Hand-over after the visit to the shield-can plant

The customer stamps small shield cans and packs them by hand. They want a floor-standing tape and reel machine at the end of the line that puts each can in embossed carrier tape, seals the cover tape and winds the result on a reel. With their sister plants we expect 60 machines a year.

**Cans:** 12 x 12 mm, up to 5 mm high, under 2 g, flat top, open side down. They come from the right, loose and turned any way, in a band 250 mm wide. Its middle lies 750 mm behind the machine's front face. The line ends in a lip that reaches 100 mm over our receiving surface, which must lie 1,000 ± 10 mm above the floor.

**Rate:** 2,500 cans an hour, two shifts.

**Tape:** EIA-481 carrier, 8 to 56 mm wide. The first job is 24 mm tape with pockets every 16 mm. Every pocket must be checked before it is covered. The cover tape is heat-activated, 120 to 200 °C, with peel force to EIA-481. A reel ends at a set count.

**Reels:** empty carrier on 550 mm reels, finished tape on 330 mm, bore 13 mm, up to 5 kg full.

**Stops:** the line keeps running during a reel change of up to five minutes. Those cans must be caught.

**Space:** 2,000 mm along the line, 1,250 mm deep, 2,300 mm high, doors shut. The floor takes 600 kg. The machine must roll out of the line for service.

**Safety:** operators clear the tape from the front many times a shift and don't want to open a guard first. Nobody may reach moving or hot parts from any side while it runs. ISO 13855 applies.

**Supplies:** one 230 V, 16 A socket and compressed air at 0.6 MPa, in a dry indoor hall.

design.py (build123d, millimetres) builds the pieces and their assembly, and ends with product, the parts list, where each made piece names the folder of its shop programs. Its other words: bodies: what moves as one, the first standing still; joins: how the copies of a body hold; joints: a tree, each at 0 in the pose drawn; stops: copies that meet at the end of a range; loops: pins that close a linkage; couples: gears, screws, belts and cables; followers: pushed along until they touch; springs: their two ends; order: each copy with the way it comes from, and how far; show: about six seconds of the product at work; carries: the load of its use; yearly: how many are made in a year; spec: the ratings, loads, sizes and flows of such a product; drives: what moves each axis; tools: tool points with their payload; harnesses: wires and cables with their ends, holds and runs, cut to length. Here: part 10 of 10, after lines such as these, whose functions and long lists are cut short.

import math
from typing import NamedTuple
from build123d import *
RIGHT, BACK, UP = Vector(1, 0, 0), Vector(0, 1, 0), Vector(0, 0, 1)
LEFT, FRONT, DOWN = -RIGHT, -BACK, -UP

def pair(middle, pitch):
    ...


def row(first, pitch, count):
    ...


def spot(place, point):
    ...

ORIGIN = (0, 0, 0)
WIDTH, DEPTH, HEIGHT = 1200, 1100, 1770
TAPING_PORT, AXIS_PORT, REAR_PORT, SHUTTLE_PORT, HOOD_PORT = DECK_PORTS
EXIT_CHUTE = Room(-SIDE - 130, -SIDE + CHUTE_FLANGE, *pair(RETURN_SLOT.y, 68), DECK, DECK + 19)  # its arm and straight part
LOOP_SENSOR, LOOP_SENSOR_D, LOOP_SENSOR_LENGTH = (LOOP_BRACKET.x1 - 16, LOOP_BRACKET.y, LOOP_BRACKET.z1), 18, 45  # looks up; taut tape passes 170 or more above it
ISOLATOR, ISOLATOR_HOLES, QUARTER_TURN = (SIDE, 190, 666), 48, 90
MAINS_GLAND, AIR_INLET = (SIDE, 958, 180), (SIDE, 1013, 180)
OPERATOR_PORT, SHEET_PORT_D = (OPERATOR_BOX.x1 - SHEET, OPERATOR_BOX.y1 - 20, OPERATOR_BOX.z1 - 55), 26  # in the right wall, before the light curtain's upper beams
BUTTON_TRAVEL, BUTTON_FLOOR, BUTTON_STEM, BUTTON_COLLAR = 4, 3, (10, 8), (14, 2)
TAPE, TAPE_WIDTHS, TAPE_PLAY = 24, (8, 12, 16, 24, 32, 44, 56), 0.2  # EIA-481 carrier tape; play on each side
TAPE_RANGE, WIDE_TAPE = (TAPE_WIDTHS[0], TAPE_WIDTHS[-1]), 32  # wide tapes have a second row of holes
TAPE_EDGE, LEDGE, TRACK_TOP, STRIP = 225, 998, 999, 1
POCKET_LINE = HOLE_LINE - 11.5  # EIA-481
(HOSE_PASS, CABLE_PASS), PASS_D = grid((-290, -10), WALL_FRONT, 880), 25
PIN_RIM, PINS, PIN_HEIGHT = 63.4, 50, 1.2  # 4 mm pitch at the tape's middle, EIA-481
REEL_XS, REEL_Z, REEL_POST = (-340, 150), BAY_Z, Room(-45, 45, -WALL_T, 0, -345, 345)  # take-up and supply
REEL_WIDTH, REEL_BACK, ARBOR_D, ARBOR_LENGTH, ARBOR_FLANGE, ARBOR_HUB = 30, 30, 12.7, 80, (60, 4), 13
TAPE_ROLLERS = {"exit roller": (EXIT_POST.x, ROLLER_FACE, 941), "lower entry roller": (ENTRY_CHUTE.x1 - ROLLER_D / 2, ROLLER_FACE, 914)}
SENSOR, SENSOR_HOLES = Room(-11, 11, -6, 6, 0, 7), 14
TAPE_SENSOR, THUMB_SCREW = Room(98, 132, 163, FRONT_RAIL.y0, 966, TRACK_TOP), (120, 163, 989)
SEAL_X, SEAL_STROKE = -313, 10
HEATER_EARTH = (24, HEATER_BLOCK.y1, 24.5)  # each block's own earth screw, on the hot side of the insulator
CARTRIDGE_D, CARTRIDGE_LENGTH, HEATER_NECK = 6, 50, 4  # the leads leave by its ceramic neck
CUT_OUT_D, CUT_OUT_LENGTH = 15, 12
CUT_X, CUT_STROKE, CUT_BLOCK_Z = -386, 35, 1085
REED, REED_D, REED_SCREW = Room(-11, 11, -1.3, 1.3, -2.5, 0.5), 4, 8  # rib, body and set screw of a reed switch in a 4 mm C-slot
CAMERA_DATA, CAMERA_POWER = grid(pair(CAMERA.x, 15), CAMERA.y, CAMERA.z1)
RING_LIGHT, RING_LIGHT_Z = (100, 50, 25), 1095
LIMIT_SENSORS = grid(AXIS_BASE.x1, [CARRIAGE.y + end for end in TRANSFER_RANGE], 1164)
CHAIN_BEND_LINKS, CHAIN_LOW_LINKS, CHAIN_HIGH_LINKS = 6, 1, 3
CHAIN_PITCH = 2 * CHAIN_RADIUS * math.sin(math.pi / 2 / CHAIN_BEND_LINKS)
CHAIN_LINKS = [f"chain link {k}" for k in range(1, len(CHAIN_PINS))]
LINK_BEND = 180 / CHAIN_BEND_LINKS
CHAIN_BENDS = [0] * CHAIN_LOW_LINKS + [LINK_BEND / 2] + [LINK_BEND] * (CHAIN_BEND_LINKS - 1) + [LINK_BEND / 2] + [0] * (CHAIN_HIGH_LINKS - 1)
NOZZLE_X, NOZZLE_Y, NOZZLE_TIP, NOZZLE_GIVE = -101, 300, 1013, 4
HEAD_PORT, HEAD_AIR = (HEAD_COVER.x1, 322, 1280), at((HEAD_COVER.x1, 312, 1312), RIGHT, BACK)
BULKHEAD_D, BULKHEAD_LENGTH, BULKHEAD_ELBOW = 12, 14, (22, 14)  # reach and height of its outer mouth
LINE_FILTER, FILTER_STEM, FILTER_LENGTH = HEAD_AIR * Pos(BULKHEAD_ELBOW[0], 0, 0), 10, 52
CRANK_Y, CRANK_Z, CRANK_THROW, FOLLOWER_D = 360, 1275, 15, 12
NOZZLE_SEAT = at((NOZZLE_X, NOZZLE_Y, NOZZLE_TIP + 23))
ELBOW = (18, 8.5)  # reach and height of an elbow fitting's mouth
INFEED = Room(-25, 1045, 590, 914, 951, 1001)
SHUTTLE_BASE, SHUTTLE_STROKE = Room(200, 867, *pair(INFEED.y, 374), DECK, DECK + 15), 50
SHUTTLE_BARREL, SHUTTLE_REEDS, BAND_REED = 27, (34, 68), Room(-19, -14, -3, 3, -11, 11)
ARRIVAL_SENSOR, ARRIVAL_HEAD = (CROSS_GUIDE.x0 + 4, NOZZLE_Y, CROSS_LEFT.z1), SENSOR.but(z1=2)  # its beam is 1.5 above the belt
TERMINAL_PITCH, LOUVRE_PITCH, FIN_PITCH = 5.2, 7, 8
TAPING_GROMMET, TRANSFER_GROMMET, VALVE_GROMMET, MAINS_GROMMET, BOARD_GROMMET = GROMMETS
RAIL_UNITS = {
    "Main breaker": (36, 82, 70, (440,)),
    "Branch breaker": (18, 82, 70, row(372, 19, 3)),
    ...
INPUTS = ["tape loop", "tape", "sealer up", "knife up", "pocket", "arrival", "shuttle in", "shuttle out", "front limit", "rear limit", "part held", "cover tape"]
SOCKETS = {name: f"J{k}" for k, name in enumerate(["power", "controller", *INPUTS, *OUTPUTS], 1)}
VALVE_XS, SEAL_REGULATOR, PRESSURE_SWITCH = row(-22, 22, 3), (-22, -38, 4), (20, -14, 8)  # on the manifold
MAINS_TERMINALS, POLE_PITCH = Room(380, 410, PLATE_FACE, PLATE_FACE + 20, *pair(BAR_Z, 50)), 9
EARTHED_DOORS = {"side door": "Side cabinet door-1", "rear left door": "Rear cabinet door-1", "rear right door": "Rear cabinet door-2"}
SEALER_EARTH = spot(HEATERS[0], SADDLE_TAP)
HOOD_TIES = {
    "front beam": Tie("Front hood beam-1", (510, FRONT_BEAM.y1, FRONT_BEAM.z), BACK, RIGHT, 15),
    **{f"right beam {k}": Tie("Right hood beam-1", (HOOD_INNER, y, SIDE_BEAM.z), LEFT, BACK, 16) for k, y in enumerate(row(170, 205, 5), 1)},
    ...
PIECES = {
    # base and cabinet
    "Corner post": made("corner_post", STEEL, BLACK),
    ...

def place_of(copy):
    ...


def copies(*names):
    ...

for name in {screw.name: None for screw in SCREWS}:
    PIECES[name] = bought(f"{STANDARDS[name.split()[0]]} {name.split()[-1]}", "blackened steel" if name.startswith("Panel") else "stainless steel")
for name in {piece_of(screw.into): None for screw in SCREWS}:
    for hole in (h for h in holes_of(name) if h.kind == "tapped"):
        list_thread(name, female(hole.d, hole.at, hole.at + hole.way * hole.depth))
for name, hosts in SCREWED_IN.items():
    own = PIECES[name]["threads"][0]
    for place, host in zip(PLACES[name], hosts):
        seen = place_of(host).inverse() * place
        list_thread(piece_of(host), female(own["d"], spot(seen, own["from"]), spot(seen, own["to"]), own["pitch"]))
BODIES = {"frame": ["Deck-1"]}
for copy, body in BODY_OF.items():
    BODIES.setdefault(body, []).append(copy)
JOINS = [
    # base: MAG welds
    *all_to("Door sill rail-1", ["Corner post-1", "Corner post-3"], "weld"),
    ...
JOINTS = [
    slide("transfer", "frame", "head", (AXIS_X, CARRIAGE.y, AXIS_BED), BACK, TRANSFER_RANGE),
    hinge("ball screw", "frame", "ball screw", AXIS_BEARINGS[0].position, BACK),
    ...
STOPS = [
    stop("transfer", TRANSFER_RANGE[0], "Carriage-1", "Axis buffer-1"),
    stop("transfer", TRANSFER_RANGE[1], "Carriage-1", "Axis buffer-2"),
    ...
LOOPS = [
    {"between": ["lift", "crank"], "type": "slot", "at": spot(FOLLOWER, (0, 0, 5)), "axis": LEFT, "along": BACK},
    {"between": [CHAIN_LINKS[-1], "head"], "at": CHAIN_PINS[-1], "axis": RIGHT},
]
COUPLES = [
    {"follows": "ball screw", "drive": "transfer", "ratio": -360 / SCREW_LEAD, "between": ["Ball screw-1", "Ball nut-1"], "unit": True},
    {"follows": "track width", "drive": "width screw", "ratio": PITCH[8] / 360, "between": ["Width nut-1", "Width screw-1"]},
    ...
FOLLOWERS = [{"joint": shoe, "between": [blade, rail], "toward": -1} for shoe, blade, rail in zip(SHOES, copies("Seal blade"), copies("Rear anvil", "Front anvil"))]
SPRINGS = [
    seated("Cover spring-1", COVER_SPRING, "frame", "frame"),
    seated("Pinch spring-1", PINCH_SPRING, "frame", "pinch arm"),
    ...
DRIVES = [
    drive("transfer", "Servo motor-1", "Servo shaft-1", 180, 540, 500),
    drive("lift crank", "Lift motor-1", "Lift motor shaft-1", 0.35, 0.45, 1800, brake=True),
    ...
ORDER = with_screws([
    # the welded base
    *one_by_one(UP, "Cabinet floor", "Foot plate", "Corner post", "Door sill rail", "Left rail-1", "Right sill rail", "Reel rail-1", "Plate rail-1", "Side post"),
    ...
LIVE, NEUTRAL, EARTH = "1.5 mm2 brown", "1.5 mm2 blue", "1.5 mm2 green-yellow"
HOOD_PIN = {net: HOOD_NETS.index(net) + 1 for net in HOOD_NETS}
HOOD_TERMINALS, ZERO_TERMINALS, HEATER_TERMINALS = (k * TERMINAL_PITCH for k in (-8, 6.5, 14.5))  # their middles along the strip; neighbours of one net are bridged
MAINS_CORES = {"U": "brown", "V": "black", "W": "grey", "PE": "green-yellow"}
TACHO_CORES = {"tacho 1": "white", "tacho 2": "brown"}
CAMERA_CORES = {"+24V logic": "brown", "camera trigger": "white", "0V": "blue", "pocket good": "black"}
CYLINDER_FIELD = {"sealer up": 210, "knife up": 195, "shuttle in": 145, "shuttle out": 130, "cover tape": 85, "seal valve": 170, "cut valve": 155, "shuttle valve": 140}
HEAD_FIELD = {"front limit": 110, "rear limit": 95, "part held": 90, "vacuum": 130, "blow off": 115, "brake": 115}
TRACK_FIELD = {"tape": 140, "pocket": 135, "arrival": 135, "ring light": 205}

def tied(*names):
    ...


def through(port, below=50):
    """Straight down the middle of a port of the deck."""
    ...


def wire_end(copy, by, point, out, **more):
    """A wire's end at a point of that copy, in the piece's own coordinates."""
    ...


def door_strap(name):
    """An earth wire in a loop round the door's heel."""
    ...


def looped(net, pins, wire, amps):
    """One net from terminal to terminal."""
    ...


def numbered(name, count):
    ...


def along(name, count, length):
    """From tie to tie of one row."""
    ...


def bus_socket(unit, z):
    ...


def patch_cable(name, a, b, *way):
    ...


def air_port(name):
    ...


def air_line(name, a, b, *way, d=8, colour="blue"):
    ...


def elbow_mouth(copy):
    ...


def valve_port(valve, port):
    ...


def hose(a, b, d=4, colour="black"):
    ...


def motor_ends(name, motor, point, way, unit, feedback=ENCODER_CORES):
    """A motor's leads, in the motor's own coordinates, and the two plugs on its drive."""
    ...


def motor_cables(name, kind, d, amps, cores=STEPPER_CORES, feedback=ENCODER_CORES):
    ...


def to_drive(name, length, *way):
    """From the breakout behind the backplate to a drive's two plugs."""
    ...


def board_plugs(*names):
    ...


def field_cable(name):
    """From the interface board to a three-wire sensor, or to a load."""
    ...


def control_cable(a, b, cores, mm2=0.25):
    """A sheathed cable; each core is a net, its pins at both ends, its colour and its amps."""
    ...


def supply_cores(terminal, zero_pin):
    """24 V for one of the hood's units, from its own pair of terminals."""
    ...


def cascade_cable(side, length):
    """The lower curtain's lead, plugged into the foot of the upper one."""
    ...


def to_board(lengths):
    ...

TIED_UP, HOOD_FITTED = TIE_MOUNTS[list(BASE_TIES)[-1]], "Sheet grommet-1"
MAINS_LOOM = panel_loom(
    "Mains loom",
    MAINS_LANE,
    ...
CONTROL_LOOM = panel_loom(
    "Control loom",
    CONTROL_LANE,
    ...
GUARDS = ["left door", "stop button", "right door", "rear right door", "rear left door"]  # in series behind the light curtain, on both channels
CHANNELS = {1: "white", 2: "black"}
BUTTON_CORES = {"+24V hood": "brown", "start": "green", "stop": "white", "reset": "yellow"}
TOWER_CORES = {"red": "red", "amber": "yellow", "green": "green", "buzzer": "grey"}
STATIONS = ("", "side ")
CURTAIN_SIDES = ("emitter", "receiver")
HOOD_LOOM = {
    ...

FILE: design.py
    "holds": tied(*HOOD_TIES, "hood port", "under deck rear") | {"box": {"at": OPERATOR_PORT, "along": RIGHT}, "buttons": {"at": (392, 56, 1560), "along": UP}},
    "runs": [
        ["start", 180, (240, 58, 1525), "jacket"],
        ["stop", 110, (300, 58, 1520), "jacket"],
        ["reset", 60, "jacket"],
        ["jacket", 48, "buttons"],
        ["stop button", 80, "buttons"],
        ["buttons", 68, "box"],
        ["panel data", 100, "box"],
        ["panel", 100, "box"],
        {"via": ["box", 125, "front beam", 180, (545, 88, 1685), "right beam 1"], "cover": "braid"},
        ["tower", 100, "front beam"],
        ["emitter", 90, "right beam 1"],
        ["right door", 260, (522, 250, 1582), "right beam 2"],
        {"via": [*along("right beam", 5, 205), 155, *along("rear beam", 5, 220), 220, "left post 1"], "cover": "braid"},
        {"via": ["side start", 175, "side jacket"], "cover": "sleeve"},
        ["side stop", 115, "side jacket"],
        ["side reset", 70, "side jacket"],
        ["side jacket", 90, *along("right post", 2, 230), 220, (520, 1040, 1600), "rear beam 1"],
        ["rear right door", 190, (75, 1022, 1622), "rear beam 3"],
        ["rear left door", 190, (-145, 1022, 1622), "rear beam 4"],
        {"via": ["receiver", 86, *along("left beam", 5, 205), 170, "left post 1"], "cover": "braid"},
        ["left door", 160, (-522, 705, 1582), "left beam 4"],
        ["light", 190, "left beam 1"],
        ["hood", 165, (-530, 1086, 1060), "left post 3"],
        {"via": [*along("left post", 3, 230), 390, HOOD_PORT, (-505, 1010, 760), "hood port", 285, (-370, 970, 730), (-395, 930, 630), "strip"], "cover": "braid"},
        ["hood port", 245, "under deck rear", 365, (0, 970, 700), "controller"],
    ],
    "wires": [
        *[wire for side in STATIONS for wire in looped("+24V hood", [f"{side}{end}.1" for end in ("jacket", "reset", "stop", "start")], "0.25 mm2 brown", 0.05)],
        *[[net, f"{side}jacket.{k}", f"{side}{net}.2", f"0.25 mm2 {BUTTON_CORES[net]}", 0.02] for side in STATIONS for k, net in enumerate(("start", "stop", "reset"), 2)],
        ["PE", f"strip.{HOOD_PIN['PE']}", "hood.1", EARTH],
    ],
    "cables": [
        control_cable("strip", "panel", supply_cores(1, 2), 0.5),
        control_cable("strip", "emitter", supply_cores(2, 3)),
        control_cable("strip", "receiver", [*supply_cores(3, 3), *[(f"curtain {k}", HOOD_PIN[f"curtain {k}"], 2 * k, colour, 0.02) for k, colour in CHANNELS.items()]]),
        control_cable("strip", "light", supply_cores(4, 2)),
        control_cable("strip", "tower", [("0V", HOOD_PIN["0V"] + 4, 1, "black", 0.2), *[(net, HOOD_PIN[net], k, colour, 0.05) for k, (net, colour) in enumerate(TOWER_CORES.items(), 2)]]),
        *[control_cable("strip", f"{side}jacket", [(net, HOOD_PIN[net] + (4 if k == 1 else 0), k, colour, 0.05) for k, (net, colour) in enumerate(BUTTON_CORES.items(), 1)]) for side in STATIONS],
        control_cable("strip", GUARDS[0], [(f"curtain {k}", HOOD_PIN[f"curtain {k}"], k, colour, 0.02) for k, colour in CHANNELS.items()]),
        *[control_cable(a, b, [(f"guard {k} from {a}", k + 2, k, colour, 0.02) for k, colour in CHANNELS.items()]) for a, b in zip(GUARDS, GUARDS[1:])],
        control_cable(GUARDS[-1], "strip", [(f"guard {k}", k + 2, HOOD_PIN[f"guard {k}"], colour, 0.02) for k, colour in CHANNELS.items()]),
        {"kind": "green slim Cat6 patch cable", "d": 4, "from": "controller", "to": "panel data"},
    ],
}
AIR_SUPPLY = [
    air_line("Air to the regulator", wire_end("Air inlet-1", "fitting", (0, 0, -28), DOWN), air_port("regulator in"), 355, (530, 950, 200), (548, 830, 250), "air post", 220),
    air_line("Air to the dump valve", air_port("regulator out"), air_port("dump in"), 25),
    air_line("Air to the manifold", air_port("dump out"), air_port("manifold in"), 32),
    air_line("Air to the ejector", wire_end("Bulkhead elbow-1", "fitting", (0, 0, -BULKHEAD_LENGTH), DOWN), wire_end("Vacuum ejector-1", "fitting", (12, 0, 30), UP), 116, d=6, colour="black") | {"after": "@lift"},
]
BUS_ZS = (-38, -21)
DRIVE_BUS = [
    patch_cable("Bus to stepper drive 1", wire_end("Controller-1", "RJ45", (-78, RAIL_UNITS["Controller"][2], -16), BACK, row=RIGHT, keyed="labels"), bus_socket("Stepper drive-1", BUS_ZS[0]), 400, (-90, 975, 500), (-150, 965, 350)),
    *[patch_cable(f"Bus to stepper drive {k + 1}", bus_socket(f"Stepper drive-{k}", BUS_ZS[k % 2]), bus_socket(f"Stepper drive-{k + 1}", BUS_ZS[k % 2]), 110) for k in range(1, 6)],
    patch_cable("Bus to the servo drive", bus_socket("Stepper drive-6", BUS_ZS[0]), bus_socket("Servo drive-1", BUS_ZS[0]), 255, (270, 1020, 290)),
]
HARNESSES = [
    MAINS_LOOM,
    CONTROL_LOOM,
    HOOD_LOOM,
    *map(cascade_cable, CURTAIN_SIDES, (95, 85)),
    *AIR_SUPPLY,
    *DRIVE_BUS,
    *map(door_strap, EARTHED_DOORS),
    {
        "name": "Mains cord",
        "ends": {
            "line": wire_end("Mains plug-1", "mould", ORIGIN, DOWN),
            "terminals": {"on": "Mains terminals-1", "by": "ferrule", "at": (MAINS_TERMINALS.x1, MAINS_TERMINALS.y, MAINS_TERMINALS.z), "out": RIGHT, "row": UP, "pitch": POLE_PITCH},
        },
        "holds": {"gland": {"by": "Mains gland-1", "at": Vector(MAINS_GLAND) + RIGHT * 9, "along": LEFT}},
        "runs": [["line", 365, (612, 920, 20), (622, 962, 90), (665, 962, 145), "gland", 260, "terminals"]],
        "cables": [{"kind": "3x1.5 rubber cable", "d": 8.5, "from": "line", "to": "terminals", "cores": [["L", "1", "1", "brown", 6], ["N", "2", "2", "blue", 6], ["PE", "3", "3", "green-yellow"]]}],
    },
    {
        "name": "Cylinder loom",
        "after": TIED_UP,
        "ends": {
            **{name: elbow_mouth(copy) for name, copy in zip(("seal up", "seal down", "cut up", "cut down", "nose", "tail"), copies("Flow restrictor"))},
            **{f"{name}{valve}": valve_port(valve, port) for valve in (1, 2, 3) for name, port in (("a", 1), ("b", 2))},
            **{f"{name} valve": wire_end("Valve manifold-1", "JST PH 2", (x, -38, -90), DOWN, row=RIGHT, keyed="labels") for name, x in zip(("seal", "cut", "shuttle"), VALVE_XS)},
            "cover tape": wire_end("Cover sensor-1", "lead", (SENSOR.x1, 0, SENSOR.z), RIGHT),
            **{name: wire_end(copy, "JST PH 3", (BAND_REED.x0, 0, z), LEFT, row=UP, keyed="labels") for name, copy, z in zip(("shuttle in", "shuttle out"), copies("Shuttle cylinder switch"), pair(0, 12))},
            **{name: wire_end(copy, "JST PH 3", (REED.x0 + 5, 0, REED.z1), UP, row=RIGHT) for name, copy in zip(("sealer up", "knife up"), copies("Seal cylinder switch", "Cut cylinder switch"))},
            **board_plugs(*CYLINDER_FIELD),
        },
        "holds": tied("mast top", "mast", "mast foot", "deck sealer", "deck left", "under deck left", "under deck middle", "under deck right")
        | tied("shuttle bracket", "shuttle base middle", "shuttle base", "side post", "side post low", "plate right", *numbered("plate valves", 3))
        | {"sealer": {"at": (HOSE_PASS[0], 200, HOSE_PASS[2] + 5), "along": BACK}, "valves": {"at": (358, 690, 520), "along": DOWN}, "board": {"at": Vector(BOARD_GROMMET) + (0, 60, -7), "along": BACK}},
        "runs": [
            ["seal up", 100, "sealer"],
            ["seal down", 115, "sealer"],
            ["sealer up", 160, (-350, 135, 930), "sealer"],
            ["cut up", 130, (-360, 280, 1120), "mast"],
            ["cut down", 265, (-330, 208, 1192), (-350, 240, 1200), (-352, 288, 1150), "mast"],
            ["knife up", 175, (-340, 245, 1150), (-350, 285, 1130), "mast"],
            ["cover tape", 110, (-392, 265, 1235), "mast top", 120, "mast"],
            ["sealer", 165, HOSE_PASS, "deck sealer", 110, "deck left"],
            {"via": ["mast", 125, "mast foot", 210, (-399, 310, 850), "deck left"], "cover": "ties"},
            {"via": ["deck left", 355, *through(Vector(TAPING_PORT) + RIGHT * 6), "under deck left", 280, "under deck middle", 280, "under deck right", 355, "valves"], "cover": "ties"},
            *[["valves", length, f"{port}{valve}"] for valve in (1, 2) for port, length in (("a", 130), ("b", 150))],
            ["nose", 265, (915, 785, 850), (965, 770, 852), (925, 728, 872), "shuttle bracket"],
            ["tail", 135, (935, 760, 858), "shuttle bracket"],
            ["shuttle in", 105, (905, 705, 890), "shuttle bracket"],
            ["shuttle out", 130, (935, 705, 890), "shuttle bracket"],
            {"via": ["shuttle bracket", 140, "shuttle base middle", 122, "shuttle base", 340, *through(Vector(SHUTTLE_PORT) + UP * 15, 65), "side post", 150, "side post low"], "cover": "ties"},
            ["side post low", 270, (480, 700, 430), "a3"],
            ["side post low", 295, (490, 690, 410), "b3"],
            ["valves", 320, (330, 690, 400), "plate valves 1"],
            ["side post low", 275, (540, 760, 350), "plate right", 225, "plate valves 1"],
            ["seal valve", 140, "plate valves 1"],
            ["cut valve", 165, "plate valves 1"],
            ["shuttle valve", 185, "plate valves 1"],
            {"via": [*along("plate valves", 3, 160), 225, (-160, 765, 330), Vector(BOARD_GROMMET) + DOWN * 7, "board"], "cover": "ties"},
            *to_board(CYLINDER_FIELD),
        ],
        "cables": [hose("a1", "seal up"), hose("b1", "seal down"), hose("a2", "cut up", colour="white"), hose("b2", "cut down", colour="white"), hose("a3", "nose"), hose("b3", "tail"), *map(field_cable, CYLINDER_FIELD)],
    },
    {
        "name": "Transfer loom",
        "after": TIED_UP,
        "ends": {
            "supply": {"on": "Valve manifold-1", "by": "fitting", "at": spot(place_of("Valve manifold-1"), (-42, -14, -30)), "out": LEFT},
            "filter": wire_end("Line filter-1", "fitting", (FILTER_LENGTH, 0, BULKHEAD_ELBOW[1]), RIGHT),
            **motor_ends("right", "Stepper 23-2", (0, 0, -76), DOWN, "Stepper drive-4"),
            **motor_ends("lift", "Lift motor-1", (-15, 21, -75), BACK, "Stepper drive-5"),
            **motor_ends("turn", "Turn motor-1", (0, -14, -42), FRONT, "Stepper drive-6"),
            **motor_ends("servo", "Servo motor-1", (0, 20, -60), BACK, "Servo drive-1"),
            **motor_ends("infeed", "Gearmotor-1", (0, 0, -124), DOWN, "Belt speed controller-1", TACHO_CORES),
            **{name: wire_end("Vacuum ejector-1", f"JST PH {3 if name in INPUTS else 2}", (x, 0, 62), UP, row=BACK, keyed="labels") for name, x in zip(("vacuum", "blow off", "part held"), row(-26, 10, 3))},
            "brake": wire_end("Lift motor-1", "lead", (-15, 21, -88), BACK),
            **{name: {"on": copy, "by": "lead", "at": Vector(point) + (SENSOR.z, SENSOR.x1, 0), "out": BACK} for name, copy, point in zip(("front limit", "rear limit"), copies("Limit sensor"), LIMIT_SENSORS)},
            **board_plugs(*HEAD_FIELD),
        },
        "holds": tied("upright", "head cover", "chain top", "chain bottom", "tray front", "tray end", "axis post", "deck middle", "backplate right", "plate head 1", "plate head 2")
        | {"port": {"at": Vector(AXIS_PORT) + UP * 45, "along": DOWN}, "drives": {"at": Vector(TRANSFER_GROMMET) + BACK * 60, "along": BACK}, "board": {"at": Vector(BOARD_GROMMET) + (0, 60, 7), "along": BACK}},
        "runs": [
            ["filter", 185, (140, 435, 1295), (163, 405, 1272), "chain top"],
            ["lift motor", 150, (65, 322, 1290), HEAD_PORT, "head cover"],
            ["brake", 140, (70, 322, 1290), HEAD_PORT, "head cover"],
            ["vacuum", 175, (60, 320, 1305), HEAD_PORT, "head cover"],
            ["blow off", 165, (60, 320, 1305), HEAD_PORT, "head cover"],
            ["part held", 160, (60, 320, 1305), HEAD_PORT, "head cover"],
            ["front limit", 78, "tray front", 240, "tray end"],
            ["rear limit", 85, "tray end"],
            ["turn motor", 270, (-103, 365, 1200), (-105, 320, 1300), "upright", 245, (55, 328, 1320), HEAD_PORT, "head cover"],
            ["head cover", 175, (145, 425, 1272), "chain top"],
            {"via": ["chain top", 450, "chain bottom"], "chain": True},
            {"via": ["chain bottom", 210, "tray end", 310, (172, 520, 1080), "port", 490, *through(AXIS_PORT, 80)[1:], (185, 620, 660), "backplate right", 195, TRANSFER_GROMMET, "drives"], "cover": "ties"},
            ["servo motor", 225, "axis post", 135, "port"],
            ["right motor", 185, (165, 480, 930), "port"],
            ["infeed motor", 260, (70, 690, 880), "deck middle", 215, (162, 565, 895), "port"],
            ["backplate right", 225, "supply"],
            {"via": ["backplate right", 245, (175, 780, 450), *along("plate head", 2, 180), 225, (-160, 765, 360), Vector(BOARD_GROMMET) + UP * 7, "board"], "cover": "ties"},
            *to_board(HEAD_FIELD),
            *to_drive("right", 230, (110, 950, 410)),
            *to_drive("lift", 205, (150, 955, 400)),
            *to_drive("turn", 200, (190, 960, 400)),
            *to_drive("infeed", 250, (250, 980, 410)),
            *to_drive("servo", 315, (290, 1015, 410)),
        ],
        "cables": [
            hose("supply", "filter", 6),
            *motor_cables("right", "4x0.5 cable", 6, 3),
            *motor_cables("lift", "4x0.25 chain cable", 4.5, 1.7),
            *motor_cables("turn", "4x0.25 chain cable", 4.5, 0.7),
            *motor_cables("servo", "4x0.5 screened cable", 6, 1.1, MAINS_CORES),
            *motor_cables("infeed", "4x0.75 chain cable", 7, 0.3, MAINS_CORES, TACHO_CORES),
            *map(field_cable, HEAD_FIELD),
        ],
    },
    {
        "name": "Left index loom",
        "after": TIED_UP,
        "ends": motor_ends("left", "Stepper 23-1", (0, 0, -76), DOWN, "Stepper drive-2"),
        "holds": tied("under deck motor", "plate top", "plate left", "backplate left") | {"drives": {"at": Vector(TAPING_GROMMET) + BACK * 60, "along": BACK}},
        "runs": [
            ["left motor", 415, (-440, 470, 900), *through(Vector(TAPING_PORT) + LEFT * 7), "under deck motor", 270, (-370, 750, 725), "plate top", 175, "plate left"],
            ["plate left", 185, "backplate left", 175, TAPING_GROMMET, "drives"],
            *to_drive("left", 200, (-40, 960, 400)),
        ],
        "cables": motor_cables("left", "4x0.5 cable", 6, 3),
    },
    {
        "name": "Taping loom",
        "after": TIED_UP,
        "ends": {
            **motor_ends("take-up", "Stepper 23-3", (0, 0, -76), DOWN, "Stepper drive-3"),
            "tape loop": wire_end("Loop sensor-1", "M8 3", (0, 0, 4 - LOOP_SENSOR_LENGTH), DOWN),
            **board_plugs("tape loop"),
        },
        "holds": tied("reel post foot", "reel post side", "reel post", "under deck side", "under deck motor", "plate top", "plate left", "over board", "backplate left") | {"drives": {"at": Vector(TAPING_GROMMET) + BACK * 60, "along": BACK}},
        "runs": [
            ["take-up motor", 325, (REEL_XS[0], 430, 500), (REEL_XS[0], 300, 560), "reel post", 270, (-400, 320, 725), "under deck side"],
            ["tape loop", 295, (-540, 250, 175), (-420, 264, 175), "reel post foot", 282, "reel post side", 135, "reel post"],
            {"via": ["under deck side", 225, "under deck motor", 270, (-370, 750, 725), "plate top", 168, "plate left"], "cover": "ties"},
            ["plate left", 330, (-225, 770, 380), Vector(BOARD_GROMMET) + LEFT * 10, (-215, 840, 390), "over board", 190, (-380, 880, 410), "tape loop plug"],
            ["plate left", 185, "backplate left", 175, TAPING_GROMMET, "drives"],
            *to_drive("take-up", 200, (0, 960, 400)),
        ],
        "cables": [*motor_cables("take-up", "4x0.5 cable", 6, 3), field_cable("tape loop")],
    },
    {
        "name": "Cross motor cables",
        "after": TIED_UP,
        "ends": motor_ends("cross", "Stepper 23-4", (0, 0, -76), DOWN, "Stepper drive-1"),
        "holds": tied("deck cross") | {"drives": {"at": (-150, 990, 500), "along": DOWN}},
        "runs": [["cross motor", 295, (-350, 950, 900), "deck cross", 420, (-238, 997, 810), "drives"], *to_drive("cross", 190)],
        "cables": motor_cables("cross", "4x0.5 cable", 6, 3),
    },
    {
        "name": "Vacuum hose",
        "after": TIED_UP,
        "ends": {"union": elbow_mouth("Elbow fitting-1"), "ejector": {"on": "Vacuum ejector-1", "by": "fitting", "at": spot(place_of("Vacuum ejector-1"), (-32, 0, 50)), "out": LEFT}},
        "runs": [["union", 180, (-88, 255, 1222), (-45, 266, 1262), "ejector"]],
        "cables": [hose("union", "ejector", colour="white")],
    },
    {
        "name": "Sensor loom",
        "after": TIED_UP,
        "ends": {
            "camera": {"on": "Camera-1", "by": "RJ45", "at": CAMERA_DATA, "out": UP, "row": BACK},
            "camera power": {"on": "Camera-1", "by": "M8 4", "at": CAMERA_POWER, "out": UP, "row": BACK},
            "camera terminals": wire_end("Controller-1", "ferrule", (-60, RAIL_UNITS["Controller"][2], -20), BACK, row=RIGHT, pitch=TERMINAL_PITCH),
            "controller": wire_end("Controller-1", "RJ45", (-60, RAIL_UNITS["Controller"][2], 0), BACK, row=RIGHT),
            "ring light": wire_end("Ring light-1", "lead", (0, RING_LIGHT[0] / 2, 12), BACK),
            "tape": {"on": "Tape sensor-1", "by": "JST PH 3", "at": (TAPE_SENSOR.x0, TAPE_SENSOR.y, TAPE_SENSOR.z0 + 6), "out": LEFT, "row": UP},
            "fibre head 1": wire_end("Fibre sensor-1", "lead", (SENSOR.x0, 0, SENSOR.z), LEFT),
            "fibre head 2": wire_end("Arrival sensor-1", "lead", (0, ARRIVAL_HEAD.y1, ARRIVAL_HEAD.z), BACK),
            **{f"fibre end {k}": wire_end(f"Fibre amplifier-{k}", "spring", (0, RAIL_UNITS["Fibre amplifier"][2], 14), BACK) for k in (1, 2)},
            **{name: wire_end(f"Fibre amplifier-{k}", "lead", (0, RAIL_UNITS["Fibre amplifier"][2], -14), BACK) for k, name in enumerate(("pocket", "arrival"), 1)},
            **board_plugs(*TRACK_FIELD),
        },
        "holds": tied("camera bracket", "wall", "front rail", "deck front", "deck sensors", "deck rear") | {"cabinet": {"at": (-220, 985, 740), "along": DOWN}, "board": {"at": (-340, 915, 470), "along": DOWN}},
        "runs": [
            ["camera", 250, (-170, 200, 1280), (-184, 235, 1305), (-200, 272, 1280), "camera bracket", 300, "wall"],
            ["camera power", 235, (-161, 208, 1275), (-174, 238, 1297), (-192, 270, 1272), "camera bracket"],
            ["ring light", 240, "wall"],
            ["fibre head 1", 295, (-185, 200, 1030), (-195, 280, 1015), "wall"],
            ["fibre head 2", 265, (-180, 302, 965), (-198, 315, 880), "deck front"],
            ["tape", 50, "front rail", 455, (-5, 165, 920), CABLE_PASS, (-80, 310, 835), "deck front"],
            {"via": ["wall", 180, "deck front", 260, "deck sensors", 260, "deck rear", 200, Vector(REAR_PORT) + RIGHT * 8, "cabinet"], "cover": "ties"},
            ["cabinet", 310, (-150, 990, 660), "controller"],
            ["cabinet", 335, (-150, 980, 635), "camera terminals"],
            *[["cabinet", 200, f"fibre end {k}"] for k in (1, 2)],
            ["cabinet", 325, "board"],
            *[[name, 235, "board"] for name in ("pocket", "arrival")],
            *to_board(TRACK_FIELD),
        ],
        "cables": [
            {"kind": "black Cat6 patch cable", "d": 6, "from": "camera", "to": "controller", "amps": 0.2},
            {"kind": "white 4x0.14 cable", "d": 3.9, "from": "camera terminals", "to": "camera power", "cores": [[net, str(pin), str(pin), colour, 0.13] for pin, (net, colour) in enumerate(CAMERA_CORES.items(), 1)]},
            *[{"kind": "black plastic fibre", "d": 2.2, "from": f"fibre head {k}", "to": f"fibre end {k}"} for k in (1, 2)],
            *map(field_cable, TRACK_FIELD),
        ],
    },
    {
        "name": "Heater loom",
        "after": TIED_UP,
        "ends": {
            **{f"heater {k}": wire_end(f"Cartridge heater-{k}", "lead", (0, 0, -HEATER_NECK), DOWN, row=RIGHT, pitch=1.6) for k in (1, 2)},
            **{f"probe {k}": wire_end(f"Thermocouple-{k}", "lead", (0, 0, 9), UP) for k in (1, 2)},
            **{f"cut-out {k}": wire_end(f"Thermal cut-out-{k}", "lead", (CUT_OUT_D / 2, 0, CUT_OUT_LENGTH - 4), RIGHT, row=UP, pitch=2) for k in (1, 2)},
            "strip": wire_end("Terminal strip-1", "ferrule", (HEATER_TERMINALS, RAIL_UNITS["Terminal strip"][2], 10), BACK, row=RIGHT, pitch=TERMINAL_PITCH),
            "sealer": {"on": "Shoe saddle-1", "by": "ring M4", "at": SEALER_EARTH, "out": FRONT, "row": UP},
            **{f"block {k}": wire_end(f"Heater block-{k}", "ring M3", HEATER_EARTH, RIGHT, row=BACK) for k in (1, 2)},
            "module": wire_end("Temperature module-1", "screw", (0, RAIL_UNITS["Temperature module"][2], 0), BACK, row=RIGHT, pitch=TERMINAL_PITCH),
        },
        "holds": tied("bridge", "sealer post", "wall heaters", *numbered("deck heaters", 3)) | {"cabinet": {"at": (-245, 975, 740), "along": DOWN}},
        "runs": [
            {"via": ["heater 1", 120, (-268, 230, 1045), (-285, 211, 1076), "bridge"], "cover": "sleeve"},
            ["probe 1", 108, (-264, 229, 1052), (-285, 211, 1078), "bridge"],
            {"via": ["heater 2", 118, (-268, 192, 1045), (-285, 202, 1076), "bridge"], "cover": "sleeve"},
            ["probe 2", 110, (-260, 192, 1052), (-285, 202, 1078), "bridge"],
            {"via": ["cut-out 1", 108, (-348, 224, 1064), (-326, 209, 1082), "bridge"], "cover": "sleeve"},
            {"via": ["cut-out 2", 105, (-348, 196, 1064), (-326, 205, 1082), "bridge"], "cover": "sleeve"},
            ["sealer", 45, (-314, 209, 1070), "bridge"],
            ["block 1", 105, (-264, 238, 1056), (-285, 213, 1078), "bridge"],
            ["block 2", 125, (-360, 186, 1056), (-326, 203, 1084), "bridge"],
            {"via": ["bridge", 145, (SEAL_X, 292, 1075), "sealer post", 130, "wall heaters", 175, *along("deck heaters", 3, 250), 190, Vector(REAR_PORT) + (-5, -9, 0), "cabinet"], "cover": "sleeve"},
            {"via": ["cabinet", 180, "strip"], "cover": "sleeve"},
            ["cabinet", 275, "module"],
        ],
        "wires": [
            *[[f"L heater {k}", f"strip.{k}", f"cut-out {k}.1", "0.5 mm2 PTFE brown", 0.5] for k in (1, 2)],
            *[[f"L heater {k} guarded", f"cut-out {k}.2", f"heater {k}.1", "0.5 mm2 PTFE brown", 0.5] for k in (1, 2)],
            *[["N filtered", f"strip.{k + 2}", f"heater {k}.2", "0.5 mm2 PTFE blue", 0.5] for k in (1, 2)],
            *[["PE", f"strip.{k}", pin, "0.5 mm2 PTFE green-yellow"] for k, pin in enumerate(("block 1.1", "block 2.1", "sealer.1"), 5)],
        ],
        "cables": [{"kind": "2x0.22 PTFE flex cable, type K", "d": 2.2, "from": "module", "to": f"probe {k}", "cores": [[f"probe {k}+", str(2 * k - 1), "1", "green", 0.001], [f"probe {k}-", str(2 * k), "2", "white", 0.001]]} for k in (1, 2)],
    },
    {
        "name": "Controller cable",
        "after": TIED_UP,
        "ends": {"board": {"board": "Interface board-1", "ref": SOCKETS["controller"]}, "controller": wire_end("Controller-1", "D-sub 25", (25, RAIL_UNITS["Controller"][2], 0), BACK, row=RIGHT)},
        "runs": [["board", 630, (-300, 990, 380), (-100, 1030, 540), "controller"]],
        "cables": [{"kind": "grey I/O cable", "d": 7, "from": "board", "to": "controller", "amps": 0.7}],
    },
]

# ---------------------------------------------------------------- product: the show

PICK_TURN, PLACE_TURN, INDEX_TURN = 134, 91, 4 * 360 / PINS  # crank angles at belt and pocket; one pocket of 16 mm


def transfer_to(y):
    """The head at y, and the chain rolled along its tray by half as much; the links that stay in the bend follow."""
    start = CHAIN_LOW_LINKS - (y - NOZZLE_Y) / (2 * CHAIN_PITCH)
    bent = [LINK_BEND * min(max(min(k - start, start + CHAIN_BEND_LINKS - k) + 0.5, 0), 1) for k in range(len(CHAIN_LINKS))]
    return {"transfer": y - NOZZLE_Y, **{link: was - now for link, was, now in zip(CHAIN_LINKS, CHAIN_BENDS, bent) if was < LINK_BEND}}


def cycle(n):
    """Pick a part, carry it to the track, place it while the sealer presses, return while the tape moves on."""
    belts = {"infeed drive": 300 * (n + 1), "cross drive": 400 * (n + 1)}
    tape = {"left pin wheel": n * INDEX_TURN, "right pin wheel": n * INDEX_TURN, "take-up": 18 * n, "supply": 4 * n, "cover spindle": -20 * n, "cover roller": -130 * n} | {name: 70 * n for name in TAPE_ROLLERS}
    return [
        {"move": {"lift crank": PICK_TURN}, "seconds": 0.25},
        {"move": {"lift crank": 0}, "seconds": 0.25},
        {"move": {**transfer_to(POCKET_LINE), "nozzle turn": 90}, "seconds": 0.5},
        {"move": {"lift crank": PLACE_TURN, "sealer": SEAL_STROKE}, "seconds": 0.25},
        {"move": {"lift crank": 0, "sealer": 0}, "seconds": 0.25},
        {"move": {**transfer_to(NOZZLE_Y), "nozzle turn": 0, **tape, **belts}, "seconds": 0.6},
    ]


SHOW = [
    {"move": {"front start button": BUTTON_TRAVEL}, "seconds": 0.15},
    {"move": {"front start button": 0}, "seconds": 0.15},
    {"move": {"shuttle": SHUTTLE_STROKE, "infeed drive": 300, "cross drive": 400}, "seconds": 0.8},
    *cycle(1),
    *cycle(2),
    {"move": {"cutter": CUT_STROKE}, "seconds": 0.3},
    {"move": {"cutter": 0, "shuttle": 0}, "seconds": 0.6},
    {"move": {"isolator": QUARTER_TURN}, "seconds": 0.3},
    {"move": {"front left door": 95, "front right door": 95, "right hood door": 80}, "seconds": 0.7},
    {"move": {"front left door": 0, "front right door": 0, "right hood door": 0}, "seconds": 0.7},
    {"move": {"isolator": 0}, "seconds": 0.3},
]

product = {
    "name": "Inline SMD tape and reel machine",
    "yearly": 60,
    "pieces": PIECES,
    "bodies": BODIES,
    "joins": JOINS,
    "joints": JOINTS,
    "stops": STOPS,
    "loops": LOOPS,
    "couples": COUPLES,
    "followers": FOLLOWERS,
    "springs": SPRINGS,
    "drives": DRIVES,
    "tools": [{"on": "Nozzle-1", "at": (NOZZLE_X, NOZZLE_Y, NOZZLE_TIP), "payload_kg": 0.01}],
    "carries": [{"on": ["Infeed bed-1"], "newtons": 50}],
    "harnesses": HARNESSES,
    "order": ORDER,
    "show": SHOW,
    "spec": {
        "size": [INFEED.x1 - EXIT_CHUTE.x0, DEPTH, 2055],
        "grams": 520000,
        "volts": 230,
        "watts": 1200,
        "bar": 5,
        "hot": dict.fromkeys(copies("Cartridge heater"), 260),
        "range_c": [120, 260],
        "work": [
            {"drive": "lift crank", "by": "motor", "out": "lift", "travel": 2 * CRANK_THROW, "newtons": 10, "rated": 350},
            {"drive": "width screw", "by": "finger", "out": "track width", "travel": TAPE_RANGE[1] - TAPE_RANGE[0], "newtons": 20},
        ],
        "flows": [{"of": "air", "bar": 0.8, "in": (NOZZLE_X, NOZZLE_Y, NOZZLE_TIP + 1), "out": spot(place_of("Elbow fitting-1"), (ELBOW[0] - 1, 0, ELBOW[1])), "bore": 1.5}],
        "mates": [
            ["Rear tape rail-1", "tape track 24", (0, TAPE_EDGE - TAPE / 2, LEDGE), RIGHT],
            *[[arbor, "reel arbor", spot(place_of(arbor), (0, 0, -REEL_BACK)), FRONT] for arbor in copies("Reel arbor")],
            ["Nozzle holder-1", "nozzle holder 7", NOZZLE_SEAT.position, DOWN],
            ["Nozzle-1", "nozzle 7", NOZZLE_SEAT.position, UP],
        ],
    },
}
